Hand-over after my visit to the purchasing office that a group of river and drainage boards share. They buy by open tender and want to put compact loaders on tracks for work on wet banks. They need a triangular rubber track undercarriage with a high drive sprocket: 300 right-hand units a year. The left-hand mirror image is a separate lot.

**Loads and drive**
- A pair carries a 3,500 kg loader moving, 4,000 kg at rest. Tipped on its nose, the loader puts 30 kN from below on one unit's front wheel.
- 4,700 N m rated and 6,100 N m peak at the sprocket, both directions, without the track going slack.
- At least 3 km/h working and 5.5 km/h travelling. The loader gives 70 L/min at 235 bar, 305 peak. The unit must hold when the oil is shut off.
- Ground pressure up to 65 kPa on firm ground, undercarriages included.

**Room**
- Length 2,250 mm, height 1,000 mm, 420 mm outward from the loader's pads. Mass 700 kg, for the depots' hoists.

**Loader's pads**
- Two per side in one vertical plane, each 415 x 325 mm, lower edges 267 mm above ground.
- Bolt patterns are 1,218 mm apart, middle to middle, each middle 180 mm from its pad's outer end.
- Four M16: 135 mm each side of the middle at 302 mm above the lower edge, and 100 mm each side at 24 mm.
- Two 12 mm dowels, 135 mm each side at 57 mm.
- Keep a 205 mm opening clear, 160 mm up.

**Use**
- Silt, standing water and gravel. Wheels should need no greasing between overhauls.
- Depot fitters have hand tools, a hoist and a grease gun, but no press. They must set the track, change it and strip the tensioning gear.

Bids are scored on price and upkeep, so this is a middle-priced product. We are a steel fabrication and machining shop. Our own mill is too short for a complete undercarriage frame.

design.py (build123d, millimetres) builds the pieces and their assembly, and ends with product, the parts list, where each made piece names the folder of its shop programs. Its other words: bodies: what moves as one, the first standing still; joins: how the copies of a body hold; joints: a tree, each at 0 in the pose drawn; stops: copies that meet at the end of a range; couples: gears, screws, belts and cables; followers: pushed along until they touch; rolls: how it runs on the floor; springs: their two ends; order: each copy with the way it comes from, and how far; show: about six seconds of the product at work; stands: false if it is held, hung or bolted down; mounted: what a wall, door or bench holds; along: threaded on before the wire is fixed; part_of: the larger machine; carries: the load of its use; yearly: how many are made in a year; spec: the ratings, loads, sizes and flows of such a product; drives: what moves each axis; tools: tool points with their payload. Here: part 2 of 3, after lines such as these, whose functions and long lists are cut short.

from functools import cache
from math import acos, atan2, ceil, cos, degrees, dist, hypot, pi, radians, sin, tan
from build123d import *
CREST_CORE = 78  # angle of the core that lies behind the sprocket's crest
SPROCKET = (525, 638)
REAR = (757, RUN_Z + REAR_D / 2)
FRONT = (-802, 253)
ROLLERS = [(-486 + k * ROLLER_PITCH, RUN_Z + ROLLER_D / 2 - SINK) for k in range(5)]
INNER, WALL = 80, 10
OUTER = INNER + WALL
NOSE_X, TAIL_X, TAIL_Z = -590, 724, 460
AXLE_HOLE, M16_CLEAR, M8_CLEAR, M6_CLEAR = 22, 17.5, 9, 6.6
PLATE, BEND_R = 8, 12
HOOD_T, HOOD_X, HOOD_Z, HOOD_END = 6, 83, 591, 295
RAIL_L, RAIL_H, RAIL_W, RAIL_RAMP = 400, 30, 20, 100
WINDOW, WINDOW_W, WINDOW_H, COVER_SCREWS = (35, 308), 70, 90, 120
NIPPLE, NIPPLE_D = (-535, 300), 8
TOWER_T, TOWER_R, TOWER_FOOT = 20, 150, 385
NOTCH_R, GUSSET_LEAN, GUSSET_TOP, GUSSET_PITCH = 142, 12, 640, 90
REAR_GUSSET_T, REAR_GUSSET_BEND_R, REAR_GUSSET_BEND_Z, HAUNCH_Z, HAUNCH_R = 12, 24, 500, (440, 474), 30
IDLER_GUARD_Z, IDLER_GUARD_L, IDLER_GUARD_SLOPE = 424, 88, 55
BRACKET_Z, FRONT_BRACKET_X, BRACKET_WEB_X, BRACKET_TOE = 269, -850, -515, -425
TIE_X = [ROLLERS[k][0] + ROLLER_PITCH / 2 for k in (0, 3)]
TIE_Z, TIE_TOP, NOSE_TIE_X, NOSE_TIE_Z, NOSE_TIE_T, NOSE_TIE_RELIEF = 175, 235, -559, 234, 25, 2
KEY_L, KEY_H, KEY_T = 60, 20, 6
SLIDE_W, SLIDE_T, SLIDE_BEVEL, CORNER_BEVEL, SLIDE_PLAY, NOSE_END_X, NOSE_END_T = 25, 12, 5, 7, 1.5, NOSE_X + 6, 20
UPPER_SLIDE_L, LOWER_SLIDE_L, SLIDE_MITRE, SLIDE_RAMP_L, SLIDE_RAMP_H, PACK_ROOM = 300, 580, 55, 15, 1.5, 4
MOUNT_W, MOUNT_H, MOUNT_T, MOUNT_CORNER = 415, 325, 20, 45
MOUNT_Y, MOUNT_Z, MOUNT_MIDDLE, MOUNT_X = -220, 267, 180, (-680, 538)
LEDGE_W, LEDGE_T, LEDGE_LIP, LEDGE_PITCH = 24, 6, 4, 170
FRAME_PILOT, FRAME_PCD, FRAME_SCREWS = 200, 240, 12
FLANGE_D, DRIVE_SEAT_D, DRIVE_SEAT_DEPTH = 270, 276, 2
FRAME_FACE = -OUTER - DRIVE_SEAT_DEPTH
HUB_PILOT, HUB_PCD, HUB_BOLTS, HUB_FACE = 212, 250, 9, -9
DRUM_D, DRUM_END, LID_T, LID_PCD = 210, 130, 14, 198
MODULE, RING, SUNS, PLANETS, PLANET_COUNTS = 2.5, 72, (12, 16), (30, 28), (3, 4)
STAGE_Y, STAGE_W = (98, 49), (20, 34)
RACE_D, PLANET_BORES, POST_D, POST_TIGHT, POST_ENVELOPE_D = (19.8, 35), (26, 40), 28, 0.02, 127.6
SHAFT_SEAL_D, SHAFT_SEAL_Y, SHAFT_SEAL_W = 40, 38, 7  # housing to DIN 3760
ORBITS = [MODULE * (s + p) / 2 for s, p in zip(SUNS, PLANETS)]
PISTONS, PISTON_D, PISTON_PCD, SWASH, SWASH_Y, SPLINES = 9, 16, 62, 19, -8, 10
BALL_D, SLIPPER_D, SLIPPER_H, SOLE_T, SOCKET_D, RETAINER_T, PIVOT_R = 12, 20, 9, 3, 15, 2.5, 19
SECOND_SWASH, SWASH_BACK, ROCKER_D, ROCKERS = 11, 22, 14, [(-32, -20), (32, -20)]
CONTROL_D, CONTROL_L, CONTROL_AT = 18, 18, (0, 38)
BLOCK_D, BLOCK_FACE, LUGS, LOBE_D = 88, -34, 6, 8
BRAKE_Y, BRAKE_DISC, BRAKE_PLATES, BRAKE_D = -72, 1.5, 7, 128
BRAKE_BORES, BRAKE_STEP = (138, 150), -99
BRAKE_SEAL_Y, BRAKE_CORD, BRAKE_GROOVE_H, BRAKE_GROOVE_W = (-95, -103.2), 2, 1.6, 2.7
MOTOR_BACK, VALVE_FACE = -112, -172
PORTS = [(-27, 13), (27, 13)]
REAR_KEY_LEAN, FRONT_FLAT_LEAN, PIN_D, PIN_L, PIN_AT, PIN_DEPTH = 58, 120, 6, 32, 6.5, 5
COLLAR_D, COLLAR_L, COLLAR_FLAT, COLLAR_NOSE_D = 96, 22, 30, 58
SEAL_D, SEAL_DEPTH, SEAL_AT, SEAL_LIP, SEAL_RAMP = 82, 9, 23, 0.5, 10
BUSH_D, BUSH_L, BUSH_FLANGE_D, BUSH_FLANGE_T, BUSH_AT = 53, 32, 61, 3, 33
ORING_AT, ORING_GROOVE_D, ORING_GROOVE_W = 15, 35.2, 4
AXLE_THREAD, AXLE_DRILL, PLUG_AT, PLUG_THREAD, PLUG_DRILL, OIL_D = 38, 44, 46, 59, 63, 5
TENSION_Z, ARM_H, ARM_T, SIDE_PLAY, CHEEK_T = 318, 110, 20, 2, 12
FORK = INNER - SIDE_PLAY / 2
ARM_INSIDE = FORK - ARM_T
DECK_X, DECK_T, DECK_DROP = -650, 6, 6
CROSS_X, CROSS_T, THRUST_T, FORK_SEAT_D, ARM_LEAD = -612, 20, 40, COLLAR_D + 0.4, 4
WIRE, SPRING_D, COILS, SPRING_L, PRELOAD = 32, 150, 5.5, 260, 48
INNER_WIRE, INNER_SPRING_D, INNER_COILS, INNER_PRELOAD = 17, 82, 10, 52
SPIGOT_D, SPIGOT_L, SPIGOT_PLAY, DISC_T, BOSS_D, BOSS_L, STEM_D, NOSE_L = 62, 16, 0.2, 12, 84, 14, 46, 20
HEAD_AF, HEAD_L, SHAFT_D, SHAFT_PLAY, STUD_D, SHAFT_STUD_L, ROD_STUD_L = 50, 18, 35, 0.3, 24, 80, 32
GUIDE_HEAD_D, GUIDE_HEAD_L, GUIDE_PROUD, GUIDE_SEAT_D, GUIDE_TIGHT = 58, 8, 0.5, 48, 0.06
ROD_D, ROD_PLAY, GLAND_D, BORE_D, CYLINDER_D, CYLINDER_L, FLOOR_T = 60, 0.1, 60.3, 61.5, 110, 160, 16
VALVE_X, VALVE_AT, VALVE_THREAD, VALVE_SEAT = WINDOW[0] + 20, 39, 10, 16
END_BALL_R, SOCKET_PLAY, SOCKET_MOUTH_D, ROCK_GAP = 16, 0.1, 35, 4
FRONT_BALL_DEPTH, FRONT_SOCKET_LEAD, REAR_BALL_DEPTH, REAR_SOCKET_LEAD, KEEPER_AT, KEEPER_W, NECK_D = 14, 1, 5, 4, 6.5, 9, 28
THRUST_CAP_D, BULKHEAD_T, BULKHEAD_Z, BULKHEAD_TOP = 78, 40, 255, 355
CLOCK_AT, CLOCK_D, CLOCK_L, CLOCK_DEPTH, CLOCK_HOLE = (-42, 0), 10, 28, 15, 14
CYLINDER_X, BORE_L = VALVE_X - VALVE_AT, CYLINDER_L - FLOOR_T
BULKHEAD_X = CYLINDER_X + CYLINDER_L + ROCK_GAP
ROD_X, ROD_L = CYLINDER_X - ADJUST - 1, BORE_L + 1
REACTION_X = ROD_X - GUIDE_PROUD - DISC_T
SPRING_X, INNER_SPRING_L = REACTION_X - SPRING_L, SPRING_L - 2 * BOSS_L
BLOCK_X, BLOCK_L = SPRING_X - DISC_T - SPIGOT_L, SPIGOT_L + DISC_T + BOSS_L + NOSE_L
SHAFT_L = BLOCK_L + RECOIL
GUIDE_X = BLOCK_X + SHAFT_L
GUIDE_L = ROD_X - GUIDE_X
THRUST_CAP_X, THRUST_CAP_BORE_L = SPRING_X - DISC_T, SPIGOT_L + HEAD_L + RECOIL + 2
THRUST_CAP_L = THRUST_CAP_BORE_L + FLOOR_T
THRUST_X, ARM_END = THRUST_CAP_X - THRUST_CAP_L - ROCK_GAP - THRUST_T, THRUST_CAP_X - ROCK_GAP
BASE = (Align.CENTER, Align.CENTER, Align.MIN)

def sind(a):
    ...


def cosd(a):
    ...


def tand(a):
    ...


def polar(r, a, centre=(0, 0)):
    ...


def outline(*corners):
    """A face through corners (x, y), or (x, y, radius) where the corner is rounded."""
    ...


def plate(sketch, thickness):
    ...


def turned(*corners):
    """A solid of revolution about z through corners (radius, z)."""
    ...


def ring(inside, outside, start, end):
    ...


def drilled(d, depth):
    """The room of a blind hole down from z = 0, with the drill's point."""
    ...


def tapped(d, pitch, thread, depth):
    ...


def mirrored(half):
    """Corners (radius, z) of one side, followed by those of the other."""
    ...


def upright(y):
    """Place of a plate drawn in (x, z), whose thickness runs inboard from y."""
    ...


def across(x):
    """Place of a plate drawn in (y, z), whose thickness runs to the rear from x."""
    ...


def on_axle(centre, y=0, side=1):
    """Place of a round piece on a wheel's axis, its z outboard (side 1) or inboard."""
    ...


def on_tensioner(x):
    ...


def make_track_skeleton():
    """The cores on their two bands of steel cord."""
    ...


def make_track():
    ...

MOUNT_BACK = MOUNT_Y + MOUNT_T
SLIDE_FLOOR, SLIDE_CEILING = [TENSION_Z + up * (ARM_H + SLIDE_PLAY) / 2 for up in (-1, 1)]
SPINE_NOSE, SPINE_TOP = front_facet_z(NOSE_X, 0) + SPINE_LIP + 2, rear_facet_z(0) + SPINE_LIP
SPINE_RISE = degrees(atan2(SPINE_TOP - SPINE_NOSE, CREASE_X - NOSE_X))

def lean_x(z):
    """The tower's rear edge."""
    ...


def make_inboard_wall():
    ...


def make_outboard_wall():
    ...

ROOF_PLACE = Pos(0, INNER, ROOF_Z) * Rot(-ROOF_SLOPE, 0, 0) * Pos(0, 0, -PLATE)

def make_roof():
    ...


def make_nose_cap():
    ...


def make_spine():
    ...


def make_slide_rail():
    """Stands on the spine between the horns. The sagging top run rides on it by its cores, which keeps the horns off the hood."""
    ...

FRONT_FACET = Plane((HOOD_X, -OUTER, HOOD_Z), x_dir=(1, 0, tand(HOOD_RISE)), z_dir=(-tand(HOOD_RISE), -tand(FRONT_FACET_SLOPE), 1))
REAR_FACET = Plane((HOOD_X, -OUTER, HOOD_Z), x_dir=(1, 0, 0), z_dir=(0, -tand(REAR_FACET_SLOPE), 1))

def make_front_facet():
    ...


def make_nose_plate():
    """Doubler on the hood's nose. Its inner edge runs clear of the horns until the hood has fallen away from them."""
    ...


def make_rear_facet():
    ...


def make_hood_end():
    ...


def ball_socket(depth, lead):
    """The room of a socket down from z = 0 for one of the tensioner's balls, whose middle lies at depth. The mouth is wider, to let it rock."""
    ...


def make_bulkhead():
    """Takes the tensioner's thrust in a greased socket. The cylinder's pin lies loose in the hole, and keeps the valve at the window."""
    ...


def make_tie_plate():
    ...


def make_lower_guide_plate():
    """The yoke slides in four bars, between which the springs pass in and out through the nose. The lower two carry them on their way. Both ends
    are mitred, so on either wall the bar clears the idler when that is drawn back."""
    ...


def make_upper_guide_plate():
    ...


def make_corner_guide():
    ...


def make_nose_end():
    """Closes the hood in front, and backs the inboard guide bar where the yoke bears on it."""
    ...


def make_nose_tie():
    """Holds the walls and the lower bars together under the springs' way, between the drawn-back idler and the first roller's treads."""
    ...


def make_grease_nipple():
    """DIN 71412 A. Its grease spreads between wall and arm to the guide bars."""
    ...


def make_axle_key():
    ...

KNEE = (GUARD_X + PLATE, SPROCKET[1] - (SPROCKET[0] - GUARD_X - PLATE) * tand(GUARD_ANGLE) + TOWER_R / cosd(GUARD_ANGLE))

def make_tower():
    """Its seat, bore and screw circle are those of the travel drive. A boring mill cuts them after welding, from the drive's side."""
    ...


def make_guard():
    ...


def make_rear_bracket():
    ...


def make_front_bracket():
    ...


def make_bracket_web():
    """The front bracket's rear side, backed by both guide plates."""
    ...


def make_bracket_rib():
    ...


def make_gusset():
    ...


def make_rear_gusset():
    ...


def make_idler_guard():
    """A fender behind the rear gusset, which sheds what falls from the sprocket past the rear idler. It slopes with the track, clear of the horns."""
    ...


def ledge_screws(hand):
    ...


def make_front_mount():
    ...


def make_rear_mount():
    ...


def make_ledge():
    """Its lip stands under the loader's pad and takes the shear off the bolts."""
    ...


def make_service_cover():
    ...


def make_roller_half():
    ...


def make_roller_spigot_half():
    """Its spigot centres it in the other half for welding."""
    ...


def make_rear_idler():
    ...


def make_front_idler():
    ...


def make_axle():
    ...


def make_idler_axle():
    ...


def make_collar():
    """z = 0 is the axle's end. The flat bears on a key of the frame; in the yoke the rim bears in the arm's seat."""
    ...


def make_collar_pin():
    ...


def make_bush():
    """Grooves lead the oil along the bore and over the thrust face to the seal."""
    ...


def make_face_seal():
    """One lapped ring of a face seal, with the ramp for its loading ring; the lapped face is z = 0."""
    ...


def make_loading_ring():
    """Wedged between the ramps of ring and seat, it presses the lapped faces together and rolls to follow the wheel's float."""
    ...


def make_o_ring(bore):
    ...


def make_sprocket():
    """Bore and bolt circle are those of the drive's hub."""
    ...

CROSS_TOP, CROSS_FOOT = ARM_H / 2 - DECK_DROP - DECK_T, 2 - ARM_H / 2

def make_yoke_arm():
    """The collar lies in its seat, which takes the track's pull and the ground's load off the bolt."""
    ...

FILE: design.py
def make_yoke_cheek():
    """Closes the arm's seat from outside, and is clamped to the axle's end."""
    with BuildSketch() as cheek:
        add(outline((92, 104, 20), (-42, 46, 14), (-40, -4, 14), (-5, -36, 14), (60, -36, 14), (128, 72, 20)))
        Circle(AXLE_HOLE / 2, mode=Mode.SUBTRACT)
    return plate(cheek.sketch, CHEEK_T)


def yoke_section():
    return outline((-ARM_INSIDE, CROSS_FOOT), (ARM_INSIDE, CROSS_FOOT), (ARM_INSIDE, CROSS_TOP), (-ARM_INSIDE, CROSS_TOP))


def make_cross_plate():
    return plate(yoke_section(), CROSS_T)


def make_yoke_deck():
    """Boxes the arms from the idler's shoulder to their ends. The yoke is open below, so mud falls out."""
    return plate(outline(*mirrored([(DECK_X, ARM_INSIDE), (ARM_END - ARM_LEAD, ARM_INSIDE)])), DECK_T)


KEEPER_Z, KEEPER_CLEAR_L = THRUST_T - FRONT_BALL_DEPTH + KEEPER_AT, 16


def make_thrust_plate():
    """Its greased socket takes the tensioner's front ball. A set screw from below stands in the ball's neck, so the yoke draws the tensioner out."""
    with BuildPart() as part:
        extrude(yoke_section(), THRUST_T, dir=(0, 0, 1))
        with Locations((0, 0, THRUST_T)):
            add(ball_socket(FRONT_BALL_DEPTH, FRONT_SOCKET_LEAD), mode=Mode.SUBTRACT)
        with Locations(Pos(0, CROSS_FOOT, KEEPER_Z) * Rot(90, 0, 0)):
            Cylinder(4, -CROSS_FOOT, align=(Align.CENTER, Align.CENTER, Align.MAX), mode=Mode.SUBTRACT)  # M8
            add(drilled(M8_CLEAR, KEEPER_CLEAR_L), mode=Mode.SUBTRACT)
    return part.part


FRONT_BALL_AT, REAR_BALL_AT = THRUST_CAP_L + ROCK_GAP + FRONT_BALL_DEPTH, CYLINDER_L + ROCK_GAP + REAR_BALL_DEPTH


def ball_shank(shoulder, middle):
    """From a shoulder up to the middle of one of the tensioner's balls."""
    return [(END_BALL_R, shoulder, 2), (END_BALL_R, middle)]


def thrust_cap_outside():
    r = THRUST_CAP_D / 2
    return [(r - 0.5, 0), (r, 0.5), (r, THRUST_CAP_L - 3), (r - 3, THRUST_CAP_L), *ball_shank(THRUST_CAP_L, FRONT_BALL_AT)]


def thrust_cap_bore():
    r = (SPIGOT_D + SPIGOT_PLAY) / 2
    return [(r, THRUST_CAP_BORE_L, 1), (r, 1), (r + 1, 0)]


NECK = [FRONT_BALL_AT - KEEPER_AT + side * KEEPER_W / 2 for side in (-1, 1)]


def make_thrust_cap():
    """Carries the front ball. It sits on the sliding block, and leaves room for the spring shaft's head as the springs give."""
    with BuildPart() as part:
        add(turned((0, THRUST_CAP_BORE_L), *thrust_cap_bore(), *thrust_cap_outside(), (0, FRONT_BALL_AT)))
        with Locations((0, 0, FRONT_BALL_AT)):
            Sphere(END_BALL_R, arc_size1=0, align=None)
        add(ring(NECK_D, SOCKET_MOUTH_D, *NECK), mode=Mode.SUBTRACT)
        with Locations((0, 0, SPIGOT_L / 2)):
            Cylinder(4, THRUST_CAP_D, rotation=(-90, 0, 0), align=BASE, mode=Mode.SUBTRACT)  # M8
    return part.part


def spring_seat(z, way):
    """A disc from its back at z, with the boss that centres the outer spring and carries the inner one."""
    r, boss = SPRING_D / 2, BOSS_D / 2
    return [(x, z + way * h) for x, h in ((r - 1, 0), (r, 1), (r, DISC_T), (boss, DISC_T), (boss, DISC_T + BOSS_L - 1.5), (boss - 1.5, DISC_T + BOSS_L))]


def sliding_block_outside():
    spigot, nose = SPIGOT_D / 2, STEM_D / 2
    return [(spigot - 1, 0), (spigot, 2), (spigot, SPIGOT_L), *spring_seat(SPIGOT_L, 1), (nose, BLOCK_L - NOSE_L), (nose, BLOCK_L - 1), (nose - 1, BLOCK_L)]


def sliding_block_bore():
    r = (SHAFT_D + SHAFT_PLAY) / 2
    return [(r, BLOCK_L), (r, 1), (r + 1, 0)]


def make_sliding_block():
    """The springs' front seat. It slides on the shaft, from the head until its nose meets the spring guide."""
    return turned(*sliding_block_outside(), *sliding_block_bore())


RELIEF_D, RELIEF_L, RELIEF_R = STUD_D - 4, 5, 1.5


def stud(shoulder, tip):
    """An M24 stud with its rounded relief, from the shoulder to the tip."""
    r, way = STUD_D / 2, 1 if tip > shoulder else -1
    end = shoulder + RELIEF_L * way
    return [(RELIEF_D / 2, shoulder, RELIEF_R), (RELIEF_D / 2, end, RELIEF_R), (r, end), (r, tip - 2 * way), (r - 2, tip)]


def spring_shaft_outside():
    """z = 0 lies under the head."""
    r = SHAFT_D / 2
    return [(r, 0, 0.8), (r, SHAFT_L - 1), (r - 1, SHAFT_L), *stud(SHAFT_L, SHAFT_L + SHAFT_STUD_L)]


def make_spring_shaft():
    """A shoulder bolt that cages the springs. Its thread is longer than their preload, so it closes them and lets them out without a press."""
    with BuildPart() as part:
        with BuildSketch():
            RegularPolygon(HEAD_AF / 2, 6, major_radius=False)
        extrude(amount=-HEAD_L)
        add(turned((0, -1), (HEAD_AF / 2 - 2, -1), (HEAD_AF / 2 - 2, 0), *spring_shaft_outside(), (0, SHAFT_L + SHAFT_STUD_L)))
    return part.part


def make_recoil_spring():
    """It sees 760 MPa at the stop, the inner one 775."""
    return ring(SPRING_D - 2 * WIRE, SPRING_D, 0, SPRING_L)


def make_inner_spring():
    """Left-handed, so that the two cannot mesh."""
    return ring(INNER_SPRING_D - 2 * INNER_WIRE, INNER_SPRING_D, 0, INNER_SPRING_L)


GUIDE_TAPS = [(length + 5, length + 14) for length in (SHAFT_STUD_L, ROD_STUD_L)]
HOLD_TAPS = [polar(18, 90 * k) for k in range(4)]


def spring_guide_outside():
    r, seat, head, boss = STEM_D / 2, (GUIDE_SEAT_D + GUIDE_TIGHT) / 2, GUIDE_L - GUIDE_HEAD_L, GUIDE_L - GUIDE_PROUD - DISC_T - BOSS_L
    return [(r - 1, 0), (r, 1), (r, boss - 2), (seat, boss), (seat, head), (GUIDE_HEAD_D / 2, head), (GUIDE_HEAD_D / 2, GUIDE_L)]


def make_spring_guide():
    """Its sunk head holds the reaction plate against the springs, so the rod can be unscrewed from it without freeing them.
    Four M8 holes under the rod's shoulder then take the bar that holds it while the shaft is turned."""
    with BuildPart() as part:
        add(turned((0, 0), *spring_guide_outside(), (0, GUIDE_L)))
        for place, depths in zip((Rot(180, 0, 0), Pos(0, 0, GUIDE_L)), GUIDE_TAPS):
            with Locations(place):
                add(tapped(STUD_D, 3, *depths), mode=Mode.SUBTRACT)
        with Locations(*[(*place, GUIDE_L) for place in HOLD_TAPS]):
            add(tapped(8, 1.25, 14, 18), mode=Mode.SUBTRACT)
    return part.part


def reaction_plate_bore():
    r, head, floor = GUIDE_SEAT_D / 2, GUIDE_HEAD_D / 2 + 0.5, DISC_T + GUIDE_PROUD - GUIDE_HEAD_L
    return [(r, -BOSS_L), (r, floor - 0.5), (r + 0.5, floor), (head, floor), (head, DISC_T)]


def make_reaction_plate():
    """The springs' rear seat; z = 0 bears on the outer one."""
    return turned(*spring_seat(DISC_T, -1), *reaction_plate_bore())


SPANNER_HOLE, SPANNER_HOLES, SPANNER_DEPTH, PIP_D, PIP_L = 6, [(-19, 0), (19, 0)], 8, 20, 2


def piston_rod_outside():
    """z = 0 is the shoulder. A taper leads it into the seal; the pip lets grease under it when it is fully back."""
    r, end = (ROD_D - ROD_PLAY) / 2, ROD_L - PIP_L
    return [*reversed(stud(0, -ROD_STUD_L)), (r - 1, 0), (r, 1), (r, end - 4), (r - 1.5, end), (PIP_D / 2, end), (PIP_D / 2, ROD_L)]


def make_piston_rod():
    """A plain plunger, off which the cylinder can be drawn. The springs start to give at 248 bar, and meet their stop at 375."""
    with BuildPart() as part:
        add(turned((0, -ROD_STUD_L), *piston_rod_outside(), (0, ROD_L)))
        with Locations(*[(*place, ROD_L - PIP_L) for place in SPANNER_HOLES]):  # for a face spanner
            add(drilled(SPANNER_HOLE, SPANNER_DEPTH), mode=Mode.SUBTRACT)
    return part.part


WIPER_D, WIPER_AT, WIPER_W, WIPER_MOUTH_D = 68, 3, 5, 65.5  # housing to ISO 6195 A
ROD_SEAL_D, ROD_SEAL_AT, ROD_SEAL_W, GLAND_L = 70, 24, 8, 36  # housing to ISO 5597
GUIDE_RING_D, GUIDE_RING_AT, GUIDE_RING_W, GUIDE_RING_GAP = 63, (11, 46), 10, 5


def cylinder_outside():
    r = CYLINDER_D / 2
    return [(r - 1, 0), (r, 1), (r, CYLINDER_L - 2), (r - 2, CYLINDER_L), *ball_shank(CYLINDER_L, REAR_BALL_AT)]


def cylinder_grooves():
    """Diameter, start and end of the grooves for wiper, seal and guide rings, and of the room through which grease passes the rod."""
    return [(WIPER_D, WIPER_AT, WIPER_AT + WIPER_W), (ROD_SEAL_D, ROD_SEAL_AT, ROD_SEAL_AT + ROD_SEAL_W), (BORE_D, GLAND_L, BORE_L - PIP_L),
            *[(GUIDE_RING_D, start, start + GUIDE_RING_W) for start in GUIDE_RING_AT]]


def make_grease_cylinder():
    """In one piece with the rear ball, so the rod seal is its only seal. The rod runs on a guide ring at each side of it, clear of the steel."""
    with BuildPart() as part:
        add(turned((0, BORE_L), (GLAND_D / 2, BORE_L), (GLAND_D / 2, WIPER_AT), (WIPER_MOUTH_D / 2, WIPER_AT), (WIPER_MOUTH_D / 2, 0), *cylinder_outside(), (0, REAR_BALL_AT)))
        with Locations((0, 0, REAR_BALL_AT)):
            Sphere(END_BALL_R, arc_size1=0, align=None)
        for d, start, end in cylinder_grooves():
            add(ring(ROD_D - 1, d, start, end), mode=Mode.SUBTRACT)
        with Locations(Pos(CYLINDER_D / 2, 0, VALVE_AT) * Rot(0, 90, 0)):  # port M14 x 1.5
            add(tapped(14, 1.5, VALVE_THREAD + 3, VALVE_SEAT), mode=Mode.SUBTRACT)
            add(drilled(5, CYLINDER_D / 2), mode=Mode.SUBTRACT)
        with Locations((*CLOCK_AT, CYLINDER_L)):
            add(drilled(CLOCK_D, CLOCK_DEPTH), mode=Mode.SUBTRACT)
    return part.part


def make_clocking_pin():
    r = CLOCK_D / 2
    return turned((r - 2, 0), (r - 0.8, 0), (r, 2), (r, CLOCK_L - 2), (r - 0.8, CLOCK_L), (r - 2, CLOCK_L))  # its slit is closed


def make_guide_ring():
    """A split band that is curled into its groove; grease passes through the gap."""
    with BuildPart() as part:
        add(ring(ROD_D, GUIDE_RING_D, 0.1, GUIDE_RING_W - 0.1))
        with Locations((ROD_D / 2, 0, 0)):
            Box(GUIDE_RING_W, GUIDE_RING_GAP, GUIDE_RING_W, align=BASE, mode=Mode.SUBTRACT)
    return part.part


def make_rod_seal():
    """Its lips face the grease."""
    rod, groove = ROD_D / 2, ROD_SEAL_D / 2
    return turned((rod + 0.3, 0.3), (groove, 0.3), (groove + 0.3, 7), (groove - 1.5, 7.5), (rod + 2.5, 4), (rod + 1.5, 7.5), (rod - 0.55, 7))


def make_wiper():
    """Its heel lies in the groove, and its lip stands out through the cylinder's mouth."""
    rod, groove = ROD_D / 2, WIPER_D / 2
    return turned((rod - 0.5, -WIPER_AT), (rod + 1, -WIPER_AT), (rod + 2.5, 0.1), (groove, 0.1), (groove, WIPER_W - 0.1), (rod + 0.8, WIPER_W - 0.1), (rod + 0.8, 1))


def make_grease_valve():
    """z = 0 is level with the cylinder's outside. A ball check inside holds the grease; one turn back lifts the cone off its seat and lets it out."""
    with BuildPart() as part:
        add(turned((1.5, -VALVE_SEAT - 1.7), (6, -VALVE_SEAT - 0.1), (6, -VALVE_THREAD), (7, -VALVE_THREAD), (7, 12), (3, 12), (2.4, 16), (3.3, 19), (2, 22), (1.5, 22)))
        with BuildSketch(Plane.XY.offset(2)):
            RegularPolygon(19 / 2, 6, major_radius=False)
            Circle(1.5, mode=Mode.SUBTRACT)
        extrude(amount=10)
    return part.part


# ======== Travel drive: a bought unit

VALVE_SCREWS = [polar(86, a) for a in (34, 146, 214, 326)]
LID_SCREWS = [polar(LID_PCD / 2, 30 * k) for k in range(12)]


def gear(teeth, tip=1.0, root=1.25, play=0.25):
    """Involute teeth of 25 deg; one lies on x."""
    r = MODULE * teeth / 2
    base, low, high = r * cosd(25), r - root * MODULE, r + tip * MODULE

    def half(radius):
        roll = acos(min(base / radius, 1))
        return degrees((pi * MODULE / 2 - play) / (2 * r) + tand(25) - radians(25) - tan(roll) + roll)
    corners = []
    for k in range(teeth):
        flank = [(x, half(x)) for x in (low, r - MODULE / 2, r + MODULE / 3, high)]
        corners += [polar(x, 360 * k / teeth - a) for x, a in flank] + [polar(x, 360 * k / teeth + a) for x, a in reversed(flank)]
    return outline(*corners)


def planet_turn(stage, angle):
    """How a planet at that angle stands to mesh with the ring."""
    return angle - RING * (angle + CREST_CORE) / PLANETS[stage]


def sun_turn(stage, angle):
    return angle - (180 - PLANETS[stage] * (angle + 180 - planet_turn(stage, angle))) / SUNS[stage]


def lobes(d, count, play, start=0):
    """The round keys or keyways by which the brake's discs and plates are held against turning."""
    with BuildSketch(mode=Mode.PRIVATE) as keys:
        with PolarLocations(d / 2, count, start):
            Circle((LOBE_D + play) / 2)
    return keys.sketch


def oil_way(*corners):
    """Drillings of 3 and 4 mm in turn, which cross at the corners."""
    with BuildPart(mode=Mode.PRIVATE) as way:
        for k, (start, end) in enumerate(zip(corners, corners[1:])):
            with Locations(Plane(start, z_dir=Vector(end) - Vector(start)).offset(-2.5)):
                Cylinder(2 - k % 2 / 2, dist(start, end) + 5, align=BASE)
    return way.part


def planet_posts():
    """The second stage's, standing on z = 0. Their outer sides are turned off, so that the hub's bearings and their nut pass over them."""
    r, length = POST_D / 2, STAGE_W[1] + 3
    with BuildPart(mode=Mode.PRIVATE) as posts:
        with PolarLocations(ORBITS[1], PLANET_COUNTS[1]):
            add(turned((0, -1), (r + 2, -1), (r + 2, 0), (r, 0, 1), (r, length), (0, length)))
        Cylinder(POST_ENVELOPE_D / 2, 3 * length, rotation=(0, 0, 45), mode=Mode.INTERSECT)
    return posts.part


def make_drive_housing():
    """The fixed spindle with the motor's room, the brake's stepped bore, the shaft seal's seat, the frame flange and the second stage's posts."""
    pilot, (small, large), pack = FRAME_PILOT / 2 - 0.05, [d / 2 for d in BRAKE_BORES], BRAKE_Y - BRAKE_PACK + 1
    with BuildPart() as part:
        add(turned((large, MOTOR_BACK), (pilot - 1, MOTOR_BACK), (pilot, MOTOR_BACK + 1), (pilot, FRAME_FACE), (FLANGE_D / 2, FRAME_FACE), (FLANGE_D / 2, -68),
                   (111, -68), (111, -55), (104, -55), (104, -64), (76, -64), (76, -44), (65, -44), (65, 48), (14, 48), (14, 37), (26, 37), (26, SWASH_BACK), (50, SWASH_BACK),
                   (50, BRAKE_Y), (BRAKE_D / 2, BRAKE_Y), (BRAKE_D / 2, pack), (small, pack), (small, BRAKE_STEP), (large, BRAKE_STEP)))
        add(ring(25, SHAFT_SEAL_D, SWASH_BACK, SHAFT_SEAL_Y + SHAFT_SEAL_W), mode=Mode.SUBTRACT)
        extrude(Plane.XY.offset(pack) * lobes(BRAKE_D, LUGS, 0.2), BRAKE_Y - pack, dir=(0, 0, 1), mode=Mode.SUBTRACT)
        with Locations(*[(*place, SWASH_BACK) for place in ROCKERS]):
            Sphere(ROCKER_D / 2 + 0.02, mode=Mode.SUBTRACT)
        with Locations((*CONTROL_AT, SWASH_BACK)):
            Cylinder(CONTROL_D / 2 + 0.02, CONTROL_L, align=BASE, mode=Mode.SUBTRACT)
        add(oil_way((0, -82, MOTOR_BACK), (0, -82, BRAKE_STEP - 1), (0, -large, BRAKE_STEP - 1)), mode=Mode.SUBTRACT)  # releases the brake
        add(oil_way((0, 82, MOTOR_BACK), (0, 82, -68), (0, 57, -68), (0, 57, 38), (*CONTROL_AT, 38)), mode=Mode.SUBTRACT)  # selects the second speed
        with Locations((0, 0, 48)):
            add(planet_posts())
        with Locations((0, 0, FRAME_FACE)), PolarLocations(FRAME_PCD / 2, FRAME_SCREWS):
            Cylinder(8, -68 - FRAME_FACE, align=BASE, mode=Mode.SUBTRACT)
        with Locations(*[(*place, MOTOR_BACK) for place in VALVE_SCREWS]):
            Cylinder(6, 30, align=BASE, mode=Mode.SUBTRACT)
    return part.part


def make_valve_block():
    """The motor's rear cover with the counterbalance spool, relief valves and ports; y points down."""
    back, face = MOTOR_BACK, VALVE_FACE
    with BuildPart() as part:  # the spools and their oil ways are left out
        add(turned((0, back), (97, back), (97, back - 14, 4), (0, back - 14)))
        with BuildSketch(Plane.XY.offset(back - 14)):
            Circle(92)
            Rectangle(110, 200, mode=Mode.INTERSECT)
        extrude(amount=-28)
        with BuildSketch(Plane.XY.offset(back - 14)):
            with Locations((0, -6)):
                RectangleRounded(110, 104, 5)
        extrude(amount=face - back + 14)
        fillet(part.edges().group_by(Axis.Z)[0], 3)
        with Locations((0, 0, face + 24)):  # spool and its end caps
            Cylinder(17, 150, rotation=(0, 90, 0))
            Cylinder(10, 186, rotation=(0, 90, 0))
        for x in (-93, 81):
            with BuildSketch(Plane.YZ.offset(x)):
                with Locations((0, face + 24)):
                    RegularPolygon(15, 6)
            extrude(amount=12)
        with Locations((-4, -74, face + 14)):  # speed-change spool
            Cylinder(11, 36, rotation=(90, 0, 0))
        with Locations((0, 70, face + 18)):  # relief valves
            with GridLocations(64, 0, 2, 1):
                Cylinder(12, 30, rotation=(90, 0, 0))
        with BuildSketch(Plane.XY.offset(face)):  # cast pad and type plate
            with Locations((-35, -30)):
                RectangleRounded(30, 46, 3)
            with Locations((17, -27)):
                Rectangle(62, 50)
        extrude(amount=-1.5)
        with Locations((-7, -34, face - 1.5), (38, -34, face - 1.5)):
            Sphere(2.2)
        with Locations(*VALVE_SCREWS):
            Cylinder(6.5, 400, mode=Mode.SUBTRACT)
        with BuildSketch(Plane.XY.offset(back - 42)):  # plugged pilot and drain ports
            with Locations((-34, -72), (26, -72)):
                Circle(8)
                RegularPolygon(3, 6, major_radius=False, mode=Mode.SUBTRACT)
        extrude(amount=-3)
        with Locations((0, 0, back)):
            Cylinder(21, 10, align=(Align.CENTER, Align.CENTER, Align.MAX), mode=Mode.SUBTRACT)
        with Locations(*[(*port, face) for port in PORTS]):  # the two working ports, M22 x 1.5
            Cylinder(11, 14, align=BASE, mode=Mode.SUBTRACT)
            Cylinder(5, back - face, align=BASE, mode=Mode.SUBTRACT)
    return part.part

def make_port_plug():
    with BuildPart() as part:
        add(turned((0, -12), (11, -12), (11, 0), (14, 0), (14, 4), (13, 5), (0, 5)))
        with BuildSketch(Plane.XY.offset(5)):
            RegularPolygon(5, 6, major_radius=False)
        extrude(amount=-8, mode=Mode.SUBTRACT)
    return part.part


def make_valve_plate():
    with BuildSketch() as disc:
        Circle(44)
        Circle(21, mode=Mode.SUBTRACT)
        for start in (-65, 115):
            SlotArc(CenterArc((0, 0), PISTON_PCD / 2, start, 130, mode=Mode.PRIVATE), 9, mode=Mode.SUBTRACT)
    return plate(disc.sketch, 6)


def make_cylinder_block():
    with BuildPart() as part:
        add(ring(25.1, BLOCK_D, MOTOR_BACK + 6, BLOCK_FACE))
        extrude(Plane.XY.offset(-74) * gear(SPLINES, 1.1, 1.25, 0.2), 40, dir=(0, 0, 1), mode=Mode.SUBTRACT)
        extrude(Plane.XY.offset(MOTOR_BACK) * lobes(BLOCK_D, PISTONS, 0.2, 180 / PISTONS), BRAKE_Y + 2 - MOTOR_BACK, dir=(0, 0, 1), mode=Mode.SUBTRACT)
        with Locations((0, 0, BLOCK_FACE)), PolarLocations(PISTON_PCD / 2, PISTONS):
            Hole(PISTON_D / 2 + 0.02, 62)
            Hole(4)
    return part.part


def make_motor_piston():
    """z = 0 is the middle of its ball end."""
    with BuildPart() as part:
        add(turned((0, -62), (PISTON_D / 2, -62), (PISTON_D / 2, -7.5), (3.5, -7.5), (3.5, 0), (0, 0)))
        Sphere(BALL_D / 2)
    return part.part


def make_slipper():
    """Swaged over the piston's ball, about which it is drawn; its sole floats on the swash plate on a film of oil."""
    neck = SLIPPER_H - SOLE_T
    with BuildPart() as part:
        add(turned((0, -2.5), (SOCKET_D / 2, -2.5), (SOCKET_D / 2, neck), (SLIPPER_D / 2, neck), (SLIPPER_D / 2, SLIPPER_H), (0, SLIPPER_H)))
        Sphere(BALL_D / 2 + 0.03, mode=Mode.SUBTRACT)
    return part.part


def piston_y(angle):
    return SWASH_Y + PISTON_PCD / 2 * sind(angle) * tand(SWASH) - SLIPPER_H / cosd(SWASH) - 0.02


def make_slipper_retainer():
    """Holds the slippers on the swash plate. It is drawn about the middle of its pivot."""
    face = SLIPPER_H - SOLE_T - 0.05
    with BuildPart() as part:
        add(ring(30, BLOCK_D, face - RETAINER_T, face))
        Sphere(PIVOT_R + 0.03, mode=Mode.SUBTRACT)
        with PolarLocations(PISTON_PCD / 2 + 1, PISTONS):
            Hole(SOCKET_D / 2 + 1.5)
    return part.part


def make_retainer_pivot():
    with BuildPart() as part:
        with Locations((0, 0, piston_y(0))):
            Sphere(PIVOT_R)
        add(ring(25.1, 2 * PIVOT_R + 1, BLOCK_FACE + 4, piston_y(0) + 12), mode=Mode.INTERSECT)
    return part.part


def make_pivot_spring():
    """A disc spring, which presses the slippers on the swash plate and the block on the valve plate."""
    return turned((13, BLOCK_FACE + 2), (21, BLOCK_FACE), (21, BLOCK_FACE + 2), (13, BLOCK_FACE + 4))


def make_swash_plate():
    """Drawn in the first speed. The control piston rocks it over its two balls onto its second back face, which leaves 22 cm3."""
    rock = SWASH - SECOND_SWASH
    with BuildPart() as part:
        add(ring(36, 94, -30, SWASH_BACK))
        split(bisect_by=Plane((0, 0, SWASH_Y), z_dir=(0, -sind(SWASH), cosd(SWASH))))
        split(bisect_by=Plane((0, ROCKERS[0][1], SWASH_BACK), z_dir=(0, sind(rock), -cosd(rock))))
        with Locations(*[(*place, SWASH_BACK) for place in ROCKERS]):
            Sphere(ROCKER_D / 2 + 0.02, mode=Mode.SUBTRACT)
    return part.part


def make_rocker_ball():
    with BuildPart() as part:
        Sphere(ROCKER_D / 2)
    return part.part


def make_control_piston():
    """It rests on a pip, which lets the oil under it."""
    return turned((0, 0), (CONTROL_D / 2, 0, 3), (CONTROL_D / 2, CONTROL_L - 4), (3, CONTROL_L - 4), (3, CONTROL_L), (0, CONTROL_L))


def make_motor_shaft():
    """With the cylinder block's splines and the first stage's sun."""
    with BuildPart() as part:
        rear, front = 10.01, 12.51  # k6 seats
        add(turned((0, MOTOR_BACK - 9), (rear, MOTOR_BACK - 9), (rear, MOTOR_BACK + 2), (front, MOTOR_BACK + 2), (front, 46), (10, 46), (10, STAGE_Y[0]), (0, STAGE_Y[0])))
        extrude(Plane.XY.offset(-74) * gear(SPLINES), 40, dir=(0, 0, 1))
        extrude(Plane.XY.offset(STAGE_Y[0]) * gear(SUNS[0]), STAGE_W[0], dir=(0, 0, 1))
    return part.part


def make_shaft_seal():
    """25 x 40 x 7, between motor and gears. Its lip faces the motor's case, whose pressure holds it on its shoulder."""
    r, w = SHAFT_SEAL_D / 2, SHAFT_SEAL_W
    return turned((r, 0), (r, w), (13.5, w), (13.5, 4), (12.2, 2), (13.5, 0.5), (15, 0.5), (15, w - 2), (r - 2, w - 2), (r - 2, 0))


def ball_race(bore, outside, width, inner):
    """The inner ring of a ball bearing with its balls, or the outer ring."""
    pitch, ball = (bore + outside) / 4, (outside - bore) * 0.15
    with BuildPart() as part:
        add(ring(bore, 2 * pitch - ball, 0, width) if inner else ring(2 * pitch + ball, outside, 0, width))
        with Locations((0, 0, width / 2)):
            if inner:
                with PolarLocations(pitch, 9):
                    Sphere(ball, rotation=(0, 0, 0))
            else:
                Torus(pitch, ball + 0.02, mode=Mode.SUBTRACT)
    return part.part


def make_brake_plate():
    """Its lugs lie in the housing's keyways."""
    with BuildSketch() as disc:
        Circle(BRAKE_D / 2 - 0.1)
        Circle(BLOCK_D / 2 + 2, mode=Mode.SUBTRACT)
        add(lobes(BRAKE_D, LUGS, 0))
    return plate(disc.sketch, BRAKE_DISC)


def make_brake_disc():
    """Its lobes lie in the cylinder block's keyways."""
    with BuildSketch() as disc:
        Circle(BRAKE_D / 2 - 2)
        Circle(BLOCK_D / 2 + 0.1, mode=Mode.SUBTRACT)
        add(lobes(BLOCK_D, PISTONS, 0, 180 / PISTONS))
    return plate(disc.sketch, BRAKE_DISC - 0.04)


BRAKE_PACK = (2 * BRAKE_PLATES - 1) * BRAKE_DISC


def brake_seal(stage):
    """An O-ring on the floor of its groove, which the bore squeezes by a fifth."""
    with BuildPart() as part:
        with Locations((0, 0, BRAKE_SEAL_Y[stage])):
            Torus(BRAKE_BORES[stage] / 2 - BRAKE_GROOVE_H + BRAKE_CORD / 2, BRAKE_CORD / 2)
    return part.part


def make_brake_piston():
    """Oil at 15 bar on its step, between the two seals, draws it back against the spring."""
    inside, (small, large), nose, back = BLOCK_D / 2 + 2, [d / 2 - 0.05 for d in BRAKE_BORES], BRAKE_Y - BRAKE_PACK, MOTOR_BACK + 6
    with BuildPart() as part:
        add(turned((inside, back), (large, back), (large, BRAKE_STEP - 1.5), (small, BRAKE_STEP - 1.5), (small, nose - 0.5), (BRAKE_D / 2 - 2, nose), (inside, nose)))
        for bore, y in zip(BRAKE_BORES, BRAKE_SEAL_Y):
            add(ring(bore - 2 * BRAKE_GROOVE_H, bore, y - BRAKE_GROOVE_W / 2, y + BRAKE_GROOVE_W / 2), mode=Mode.SUBTRACT)
    return part.part


def make_brake_spring():
    return turned((48, MOTOR_BACK), (72, MOTOR_BACK + 3), (72, MOTOR_BACK + 6), (48, MOTOR_BACK + 3))


def make_bearing_cone():
    """32926, 130 x 180 x 32, with its rollers; z = 0 is its broad face."""
    with BuildPart() as part:
        add(turned((65, 0), (78, 0), (78, 4), (76, 4), (71, 28), (73, 28), (73, 32), (65, 32)))
        with PolarLocations(0, 30):
            with Locations(Pos(75.3, 0, 5.5) * Rot(0, -14, 0) * Pos(4.6, 0, 0)):
                Cone(4.9, 4.1, 21, align=BASE)
    return part.part


def make_bearing_cup():
    return turned((84.5, 7), (90, 7), (90, 32), (77.4, 32))


def make_bearing_nut():
    with BuildPart() as part:
        add(ring(130, 160, 28, 42))
        with Locations((0, 0, 35)), PolarLocations(80, 4):
            Box(10, 12, 14, mode=Mode.SUBTRACT)
    return part.part


def make_drive_seal():
    """One ring of the hub's face seal with its loading ring, as fitted."""
    return turned((95, 0), (102, 0), (102, 2), (98.5, 2.5), (98.5, 3.5), (102, 3), (104, 4.5), (104, 8.5), (102, 10), (98, 9), (95, 9))


def make_drive_hub():
    """The turning drum with the ring gear and the sprocket's flange."""
    with BuildPart() as part:
        add(turned((104, -53), (111, -53), (111, -32), (142, -32), (142, HUB_FACE), (HUB_PILOT / 2, HUB_FACE), (HUB_PILOT / 2, 10), (DRUM_D / 2, 12), (DRUM_D / 2, DRUM_END), (94, DRUM_END),
                   (94, 122), (80, 122), (80, 47), (90, 47), (90, -4), (84, -4), (84, -12), (90, -12), (90, -44), (104, -44)))
        extrude(Plane.XY.offset(46) * gear(RING, 1.25, 0.9, -0.25), 77, dir=(0, 0, 1), mode=Mode.SUBTRACT)
        with Locations((0, 0, HUB_FACE)), PolarLocations(HUB_PCD / 2, HUB_BOLTS):
            Cylinder(8, 23, align=(Align.CENTER, Align.CENTER, Align.MAX), mode=Mode.SUBTRACT)
        with Locations(*[(*place, DRUM_END) for place in LID_SCREWS]):
            Hole(3, 22)
    return part.part


def make_drive_lid():
    """With scallops for its screws, three oil plugs and their cast pads."""
    top = DRUM_END + LID_T
    with BuildPart() as part:
        add(turned((0, DRUM_END - 11), (12, DRUM_END - 11), (16, DRUM_END), (88, DRUM_END), (88, DRUM_END - 5), (94, DRUM_END - 5), (94, DRUM_END), (DRUM_D / 2, DRUM_END), (DRUM_D / 2, top, 3), (0, top)))
        with BuildSketch(Plane.XY.offset(top)):
            with PolarLocations(LID_PCD / 2 + 6, 12):
                SlotOverall(30, 18)
            with PolarLocations(72, 3, 15):
                Circle(12)
        extrude(amount=-7, mode=Mode.SUBTRACT)
        with BuildSketch(Plane.XY.offset(top - 7)):
            with PolarLocations(72, 3, 15):
                Circle(10)
                RegularPolygon(4, 6, major_radius=False, mode=Mode.SUBTRACT)
        extrude(amount=6)
        with Locations(*LID_SCREWS):
            Hole(3.3)
        with BuildSketch(Plane.XY.offset(top)):
            with PolarLocations(46, 3, 15):
                RectangleRounded(16, 34, 2)
        extrude(amount=1.5)
    return part.part


def make_planet_carrier():
    """The first stage's carrier with the second stage's sun."""
    with BuildPart() as part:
        extrude(Plane.XY.offset(STAGE_Y[1]) * gear(SUNS[1]), STAGE_W[1] + 4, dir=(0, 0, 1))
        add(ring(22, 132, STAGE_Y[1] + STAGE_W[1] + 4, STAGE_Y[0] - 1))
        with Locations((0, 0, STAGE_Y[0] - 1)), PolarLocations(ORBITS[0], PLANET_COUNTS[0]):
            Cylinder(RACE_D[0] / 2, STAGE_W[0] + 3, align=BASE)
        Hole(11)
    return part.part


def planet(stage):
    with BuildPart() as part:
        extrude(gear(PLANETS[stage]), STAGE_W[stage], dir=(0, 0, 1))
        Hole(PLANET_BORES[stage] / 2)
    return part.part


def needle_cage(stage):
    return ring(RACE_D[stage] + 0.1, PLANET_BORES[stage], 0, STAGE_W[stage])


def make_post_ring():
    """The hardened inner race of a second planet's needles, pressed on its post."""
    return ring(POST_D - POST_TIGHT, RACE_D[1], 0, STAGE_W[1])


# ======== Screws and washers

def make_hex_bolt(d, length):
    flats, head = {8: (13, 5.3), 16: (24, 10), 20: (30, 12.5)}[d]
    with BuildPart() as part:
        with BuildSketch():
            RegularPolygon(flats / 2, 6, major_radius=False)
        extrude(amount=head)
        add(turned((0, 0), (flats / 2, 0), (flats * 0.58, head * 0.15), (flats * 0.58, head * 0.85), (flats / 2, head), (0, head)), mode=Mode.INTERSECT)
        add(turned((0, 0), (d / 2, 0), (d / 2, 0.6 - length), (d / 2 - 0.6, -length), (0, -length)))
    return part.part


def make_socket_screw(d, length):
    head, key = {6: (10, 5), 8: (13, 6), 10: (16, 8), 12: (18, 10), 16: (24, 14)}[d]
    with BuildPart() as part:
        add(turned((0, -length), (d / 2 - 0.6, -length), (d / 2, 0.6 - length), (d / 2, 0), (head / 2, 0), (head / 2, 0.9 * d), (head / 2 - 0.09 * d, d), (0, d)))
        with BuildSketch(Plane.XY.offset(d)):
            RegularPolygon(key / 2, 6, major_radius=False)
        extrude(amount=-0.55 * d, mode=Mode.SUBTRACT)
    return part.part


def make_set_screw(d, length):
    with BuildPart() as part:
        add(turned((0, 0), (d / 2, 0), (d / 2, 0.6 - length), (d / 2 - 0.6, -length), (0, -length)))
        with BuildSketch():
            RegularPolygon(d / 4, 6, major_radius=False)
        extrude(amount=-0.39 * length, mode=Mode.SUBTRACT)
    return part.part


def make_washer(d):
    return ring(d + 1, {16: 30, 20: 37}[d], 0, 3)


# ======== Assembly

# Centre, half the axle, and the turn of the collars' flats, which lie on the side that bears, or opposite it on the front idler
WHEELS = [(centre, INNER, 0) for centre in ROLLERS] + [(REAR, INNER, REAR_KEY_LEAN), (FRONT, FORK, FRONT_FLAT_LEAN)]
WHEEL_NAMES = [f"roller {k + 1}" for k in range(5)] + ["rear idler", "front idler"]
ENDS = [on_axle(centre, side * half, side) * Rot(0, 0, -side * turn) for centre, half, turn in WHEELS for side in (1, -1)]
SEAL_PLACES = [end * Pos(0, 0, -SEAL_AT) * Rot(turn, 0, 0) for end in ENDS for turn in (0, 180)]
AXLE_PLACES = [end * Pos(0, 0, -wheel[1]) for end, wheel in zip(ENDS[::2], WHEELS)]
PIN_PLACES = [end * Pos(0, COLLAR_D / 2 - 0.5, -PIN_AT) * Rot(90, 0, 0) for end in ENDS]
GRIPS = [WALL] * 12 + [CHEEK_T] * 2
DRIVE = on_axle(SPROCKET)
HUB = DRIVE * Rot(0, 0, -CREST_CORE)
CARRIER_TURN = sun_turn(1, 0)
PLANET_ANGLES = [[start + 360 * k / count for k in range(count)] for start, count in zip((CARRIER_TURN, 0), PLANET_COUNTS)]
PLANET_PLACES = [[DRIVE * Pos(*polar(ORBITS[s], a), STAGE_Y[s]) * Rot(0, 0, planet_turn(s, a)) for a in PLANET_ANGLES[s]] for s in (0, 1)]
MOTOR_ANGLE = sun_turn(0, CARRIER_TURN)
MOTOR_TURN = Rot(0, 0, MOTOR_ANGLE)
PISTON_PLACES = [DRIVE * Pos(*polar(PISTON_PCD / 2, a), piston_y(a)) for a in (MOTOR_ANGLE + 360 * k / PISTONS for k in range(PISTONS))]
SWASH_TILT = Rot(SWASH, 0, 0)
RETAINER = DRIVE * Pos(0, 0, piston_y(0)) * SWASH_TILT
FRAME_SCREW_PLACES = [DRIVE * Pos(*polar(FRAME_PCD / 2, 360 * k / FRAME_SCREWS), -OUTER - TOWER_T) * Rot(180, 0, 0) for k in range(FRAME_SCREWS)]
HUB_BOLT_PLACES = [HUB * Pos(*polar(HUB_PCD / 2, 360 * k / HUB_BOLTS), -HUB_FACE) for k in range(HUB_BOLTS)]
LEDGE_PLACES = [Pos(x + ledge_screws(hand)[1], MOUNT_Y + MOUNT_T / 2, MOUNT_Z - LEDGE_T) for x, hand in zip(MOUNT_X, (1, -1))]

if __name__ == "__main__":
    key, gusset, ledge, arm, cheek = make_axle_key(), make_gusset(), make_ledge(), make_yoke_arm(), make_yoke_cheek()
    half, spigot_half, wheel_axle, collar, bush = make_roller_half(), make_roller_spigot_half(), make_axle(), make_collar(), make_bush()
    seal, loading_ring, o_ring, oil_plug, collar_pin = make_face_seal(), make_loading_ring(), make_o_ring(35), make_set_screw(10, 10), make_collar_pin()
    axle_bolt, hub_bolt, cover_bolt = make_hex_bolt(20, 45), make_hex_bolt(16, 40), make_hex_bolt(8, 12)
    drive_screw, valve_screw, ledge_screw = make_socket_screw(16, 45), make_socket_screw(12, 40), make_socket_screw(10, 20)
    lid_screw, slipper, rocker_ball = make_socket_screw(6, 25), make_slipper(), make_rocker_ball()
    tie, lower_guide, nipple, guide_ring = make_tie_plate(), make_lower_guide_plate(), make_grease_nipple(), make_guide_ring()
    washer_16, washer_20 = make_washer(16), make_washer(20)
    piston, brake_plate, brake_disc, port_plug = make_motor_piston(), make_brake_plate(), make_brake_disc(), make_port_plug()
    cone, cup, drive_seal = make_bearing_cone(), make_bearing_cup(), make_drive_seal()
    planets, needles = [planet(0), planet(1)], [needle_cage(0), needle_cage(1)]
    post_ring = make_post_ring()
    flip = Rot(180, 0, 0)
    assembly = Compound(children=[
        upright(-INNER) * make_inboard_wall(),  # Inboard wall-1
        upright(OUTER) * make_outboard_wall(),  # Outboard wall-1
        ROOF_PLACE * make_roof(),  # Roof-1
        Plane((0, OUTER, 0), x_dir=(0, 0, 1), z_dir=(0, 1, 0)).location * make_nose_cap(),  # Nose cap-1
        upright(PLATE) * make_spine(),  # Spine-1
        Pos(NOSE_X, 0, SPINE_NOSE) * Rot(0, -SPINE_RISE, 0) * upright((PLATE + RAIL_W) / 2) * make_slide_rail(),  # Slide rail-1
        FRONT_FACET.location * make_front_facet(),  # Front facet-1
        FRONT_FACET.offset(HOOD_T).location * make_nose_plate(),  # Nose plate-1
        REAR_FACET.location * make_rear_facet(),  # Rear facet-1
        across(HOOD_END - PLATE) * make_hood_end(),  # Hood end-1
        on_tensioner(BULKHEAD_X) * make_bulkhead(),  # Bulkhead-1
        *[across(x - WALL / 2) * tie for x in TIE_X],  # Tie plate
        across(NOSE_TIE_X) * make_nose_tie(),  # Nose tie-1
        Pos(0, 0, SLIDE_CEILING) * across(NOSE_X) * Rot(0, 0, 180) * make_upper_guide_plate(),  # Upper guide plate-1
        Pos(0, 0, SLIDE_CEILING) * across(NOSE_X) * make_corner_guide(),  # Corner guide-1
        Pos(0, 0, SLIDE_FLOOR) * across(NOSE_X) * lower_guide,  # Lower guide plate-1
        Pos(0, 0, SLIDE_FLOOR) * across(NOSE_X + LOWER_SLIDE_L) * Rot(0, 180, 0) * lower_guide,  # Lower guide plate-2
        *[on_axle(NIPPLE, side * OUTER, side) * nipple for side in (1, -1)],  # Grease nipple
        across(NOSE_END_X) * make_nose_end(),  # Nose end-1
        *[end * Pos(0, -COLLAR_FLAT - KEY_H / 2, -KEY_T / 2) * key for end in ENDS[:12]],  # Axle key
        upright(-OUTER) * make_tower(),  # Tower-1
        *[across(SPROCKET[0] + k * GUSSET_PITCH - WALL / 2) * gusset for k in (-1, 0, 1)],  # Gusset
        Plane((lean_x(REAR_GUSSET_BEND_Z), 0, 0), x_dir=(0, 0, 1), z_dir=(-1, 0, 0)).location * make_rear_gusset(),  # Rear gusset-1
        Pos(lean_x(REAR_GUSSET_BEND_Z), 0, IDLER_GUARD_Z) * Rot(0, IDLER_GUARD_SLOPE, 0) * make_idler_guard(),  # Idler guard-1
        Plane((KNEE[0], 0, 0), x_dir=(0, 0, 1), z_dir=(-1, 0, 0)).location * make_guard(),  # Guard-1
        Pos(0, 0, BRACKET_Z) * make_rear_bracket(),  # Rear bracket-1
        across(SPROCKET[0] - PLATE / 2) * make_bracket_rib(),  # Bracket rib-1
        Plane((FRONT_BRACKET_X, 0, BRACKET_Z), x_dir=(0, 0, -1), z_dir=(1, 0, 0)).location * make_front_bracket(),  # Front bracket-1
        across(BRACKET_WEB_X) * make_bracket_web(),  # Bracket web-1
        Pos(MOUNT_X[0], 0, MOUNT_Z) * upright(MOUNT_BACK) * make_front_mount(),  # Front mount-1
        Pos(MOUNT_X[1], 0, MOUNT_Z) * upright(MOUNT_BACK) * make_rear_mount(),  # Rear mount-1
        *[place * ledge for place in LEDGE_PLACES],  # Ledge
        *[place * Pos(k * LEDGE_PITCH, 0, 0) * flip * ledge_screw for place in LEDGE_PLACES for k in (-1, 0, 1)],  # Ledge screw
        on_axle(WINDOW, OUTER) * make_service_cover(),  # Service cover-1
        *[on_axle(WINDOW, OUTER + 3) * Pos(0, k * COVER_SCREWS / 2, 0) * cover_bolt for k in (1, -1)],  # Cover bolt

        *[on_axle(centre) * half for centre in ROLLERS],  # Roller half
        *[on_axle(centre, 0, -1) * spigot_half for centre in ROLLERS],  # Roller spigot half
        on_axle(REAR) * make_rear_idler(),  # Rear idler-1
        on_axle(FRONT) * make_front_idler(),  # Front idler-1
        *[place * wheel_axle for place in AXLE_PLACES[:6]],  # Axle
        AXLE_PLACES[6] * make_idler_axle(),  # Idler axle-1
        *[end * Pos(0, 0, -PLUG_AT) * oil_plug for end in ENDS[::2]],  # Oil plug
        *[end * collar for end in ENDS],  # Collar
        *[place * collar_pin for place in PIN_PLACES],  # Collar pin
        *[end * Pos(0, 0, -BUSH_AT) * bush for end in ENDS],  # Bush
        *[place * seal for place in SEAL_PLACES],  # Face seal
        *[place * loading_ring for place in SEAL_PLACES],  # Loading ring
        *[end * Pos(0, 0, -ORING_AT) * o_ring for end in ENDS],  # O-ring
        *[end * Pos(0, 0, grip) * washer_20 for end, grip in zip(ENDS, GRIPS)],  # Axle washer
        *[end * Pos(0, 0, grip + 3) * axle_bolt for end, grip in zip(ENDS, GRIPS)],  # Axle bolt

        *[Pos(FRONT[0], 0, FRONT[1]) * upright(y) * arm for y in (FORK, -ARM_INSIDE)],  # Yoke arm
        *[Pos(FRONT[0], 0, FRONT[1]) * upright(y) * cheek for y in (FORK + CHEEK_T, -FORK)],  # Yoke cheek
        on_tensioner(CROSS_X) * make_cross_plate(),  # Cross plate-1
        Pos(0, 0, TENSION_Z + CROSS_TOP) * make_yoke_deck(),  # Yoke deck-1
        on_tensioner(THRUST_X) * make_thrust_plate(),  # Thrust plate-1
        Pos(THRUST_X + KEEPER_Z, 0, TENSION_Z - NECK_D / 2 - 20) * flip * make_set_screw(8, 20),  # Keeper screw-1
        on_tensioner(THRUST_CAP_X) * flip * make_thrust_cap(),  # Thrust cap-1
        Pos(BLOCK_X + SPIGOT_L / 2, 0, TENSION_Z - SPIGOT_D / 2 - 8) * flip * make_set_screw(8, 8),  # Block screw-1
        on_tensioner(BLOCK_X) * make_sliding_block(),  # Sliding block-1
        on_tensioner(BLOCK_X) * make_spring_shaft(),  # Spring shaft-1
        on_tensioner(SPRING_X) * make_recoil_spring(),  # Recoil spring-1
        on_tensioner(SPRING_X + BOSS_L) * make_inner_spring(),  # Inner spring-1
        on_tensioner(GUIDE_X) * make_spring_guide(),  # Spring guide-1
        on_tensioner(REACTION_X) * make_reaction_plate(),  # Reaction plate-1
        on_tensioner(ROD_X) * make_piston_rod(),  # Piston rod-1
        on_tensioner(CYLINDER_X) * make_grease_cylinder(),  # Grease cylinder-1
        on_tensioner(CYLINDER_X + WIPER_AT) * make_wiper(),  # Wiper-1
        on_tensioner(CYLINDER_X + ROD_SEAL_AT) * make_rod_seal(),  # Rod seal-1
        on_axle((VALVE_X, TENSION_Z), CYLINDER_D / 2) * make_grease_valve(),  # Grease valve-1
        *[on_tensioner(CYLINDER_X + start) * guide_ring for start in GUIDE_RING_AT],  # Guide ring
        on_tensioner(CYLINDER_X + CYLINDER_L - CLOCK_DEPTH) * Pos(*CLOCK_AT) * make_clocking_pin(),  # Clocking pin-1

        DRIVE * make_drive_housing(),  # Drive housing-1
        DRIVE * make_valve_block(),  # Valve block-1
        *[DRIVE * Pos(*place, MOTOR_BACK - 14) * flip * valve_screw for place in VALVE_SCREWS],  # Valve block screw
        DRIVE * Pos(*PORTS[0], VALVE_FACE) * flip * port_plug,  # Port plug-1
        DRIVE * Pos(*PORTS[1], VALVE_FACE) * flip * port_plug,  # Painted port plug-1
        DRIVE * Pos(0, 0, MOTOR_BACK) * make_valve_plate(),  # Valve plate-1
        DRIVE * MOTOR_TURN * make_cylinder_block(),  # Cylinder block-1
        *[place * piston for place in PISTON_PLACES],  # Motor piston
        *[place * SWASH_TILT * slipper for place in PISTON_PLACES],  # Slipper
        RETAINER * MOTOR_TURN * make_slipper_retainer(),  # Slipper retainer-1
        DRIVE * make_retainer_pivot(),  # Retainer pivot-1
        DRIVE * make_pivot_spring(),  # Pivot spring-1
        DRIVE * make_swash_plate(),  # Swash plate-1
        *[DRIVE * Pos(*place, SWASH_BACK) * rocker_ball for place in ROCKERS],  # Rocker ball
        DRIVE * Pos(*CONTROL_AT, SWASH_BACK) * make_control_piston(),  # Control piston-1
        DRIVE * MOTOR_TURN * make_motor_shaft(),  # Motor shaft-1
        DRIVE * Pos(0, 0, SHAFT_SEAL_Y) * make_shaft_seal(),  # Shaft seal-1
        DRIVE * Pos(0, 0, 22) * ball_race(25, 52, 15, True),  # Front inner ring-1
        DRIVE * Pos(0, 0, 22) * ball_race(25, 52, 15, False),  # Front outer ring-1
        DRIVE * Pos(0, 0, MOTOR_BACK - 10) * ball_race(20, 42, 12, True),  # Rear inner ring-1
        DRIVE * Pos(0, 0, MOTOR_BACK - 10) * ball_race(20, 42, 12, False),  # Rear outer ring-1
        *[DRIVE * Pos(0, 0, BRAKE_Y - (2 * k + 1) * BRAKE_DISC) * brake_plate for k in range(BRAKE_PLATES)],  # Brake plate
        *[DRIVE * MOTOR_TURN * Pos(0, 0, BRAKE_Y - (2 * k + 2) * BRAKE_DISC + 0.02) * brake_disc for k in range(BRAKE_PLATES - 1)],  # Brake disc
        DRIVE * make_brake_piston(),  # Brake piston-1
        DRIVE * brake_seal(0),  # Small brake seal-1
        DRIVE * brake_seal(1),  # Large brake seal-1
        DRIVE * make_brake_spring(),  # Brake spring-1
        *[DRIVE * place * cone for place in (Pos(0, 0, -44), Pos(0, 0, 28) * flip)],  # Bearing cone
        *[DRIVE * place * cup for place in (Pos(0, 0, -44), Pos(0, 0, 28) * flip)],  # Bearing cup
        DRIVE * make_bearing_nut(),  # Bearing nut-1
        DRIVE * Pos(0, 0, -54) * flip * drive_seal,  # Fixed drive seal-1
        DRIVE * Pos(0, 0, -54) * drive_seal,  # Turning drive seal-1
        HUB * make_drive_hub(),  # Drive hub-1
        HUB * make_drive_lid(),  # Drive lid-1
        *[HUB * Pos(*place, DRUM_END + LID_T - 7) * lid_screw for place in LID_SCREWS],  # Lid screw
        DRIVE * Rot(0, 0, CARRIER_TURN) * make_planet_carrier(),  # Planet carrier-1
        *[place * planets[0] for place in PLANET_PLACES[0]],  # First planet

        *[place * needles[0] for place in PLANET_PLACES[0]],  # First needle cage
        *[place * planets[1] for place in PLANET_PLACES[1]],  # Second planet
        *[place * needles[1] for place in PLANET_PLACES[1]],  # Second needle cage
        *[place * post_ring for place in PLANET_PLACES[1]],  # Post ring
        *[place * washer_16 for place in FRAME_SCREW_PLACES + HUB_BOLT_PLACES],  # Drive washer
        *[place * Pos(0, 0, 3) * drive_screw for place in FRAME_SCREW_PLACES],  # Drive screw
        HUB * make_sprocket(),  # Sprocket-1
        *[place * Pos(0, 0, 3) * hub_bolt for place in HUB_BOLT_PLACES],  # Sprocket bolt

        make_track(),  # Track-1
        make_track_skeleton(),  # Track skeleton-1
    ])


# ======== Product

X, Y, Z = [1, 0, 0], [0, 1, 0], [0, 0, 1]
FORWARD, INBOARD, DOWN = [-1, 0, 0], [0, -1, 0], [0, 0, -1]
BLACK = "#141416 paint"
TRACK_UNIT = "rubber track 320 x 86 x 54 with steel cores and cords, C-block tread"
SEAL_UNIT = "metal face seal 64 x 82 x 20 with NBR loading rings"
DRIVE_UNIT = "two-speed hydraulic travel motor 39 cm3 with parking brake and planetary gearbox 37.5:1, 235 bar rated, 305 bar peak"


def copies(name, *numbers):
    return [f"{name}-{n}" for n in numbers]


def every(name, count):
    return copies(name, *range(1, count + 1))


def made(names, material, finish):
    return {name: {"folder": name.lower().replace(" ", "_"), "material": material, "finish": finish} for name in names}
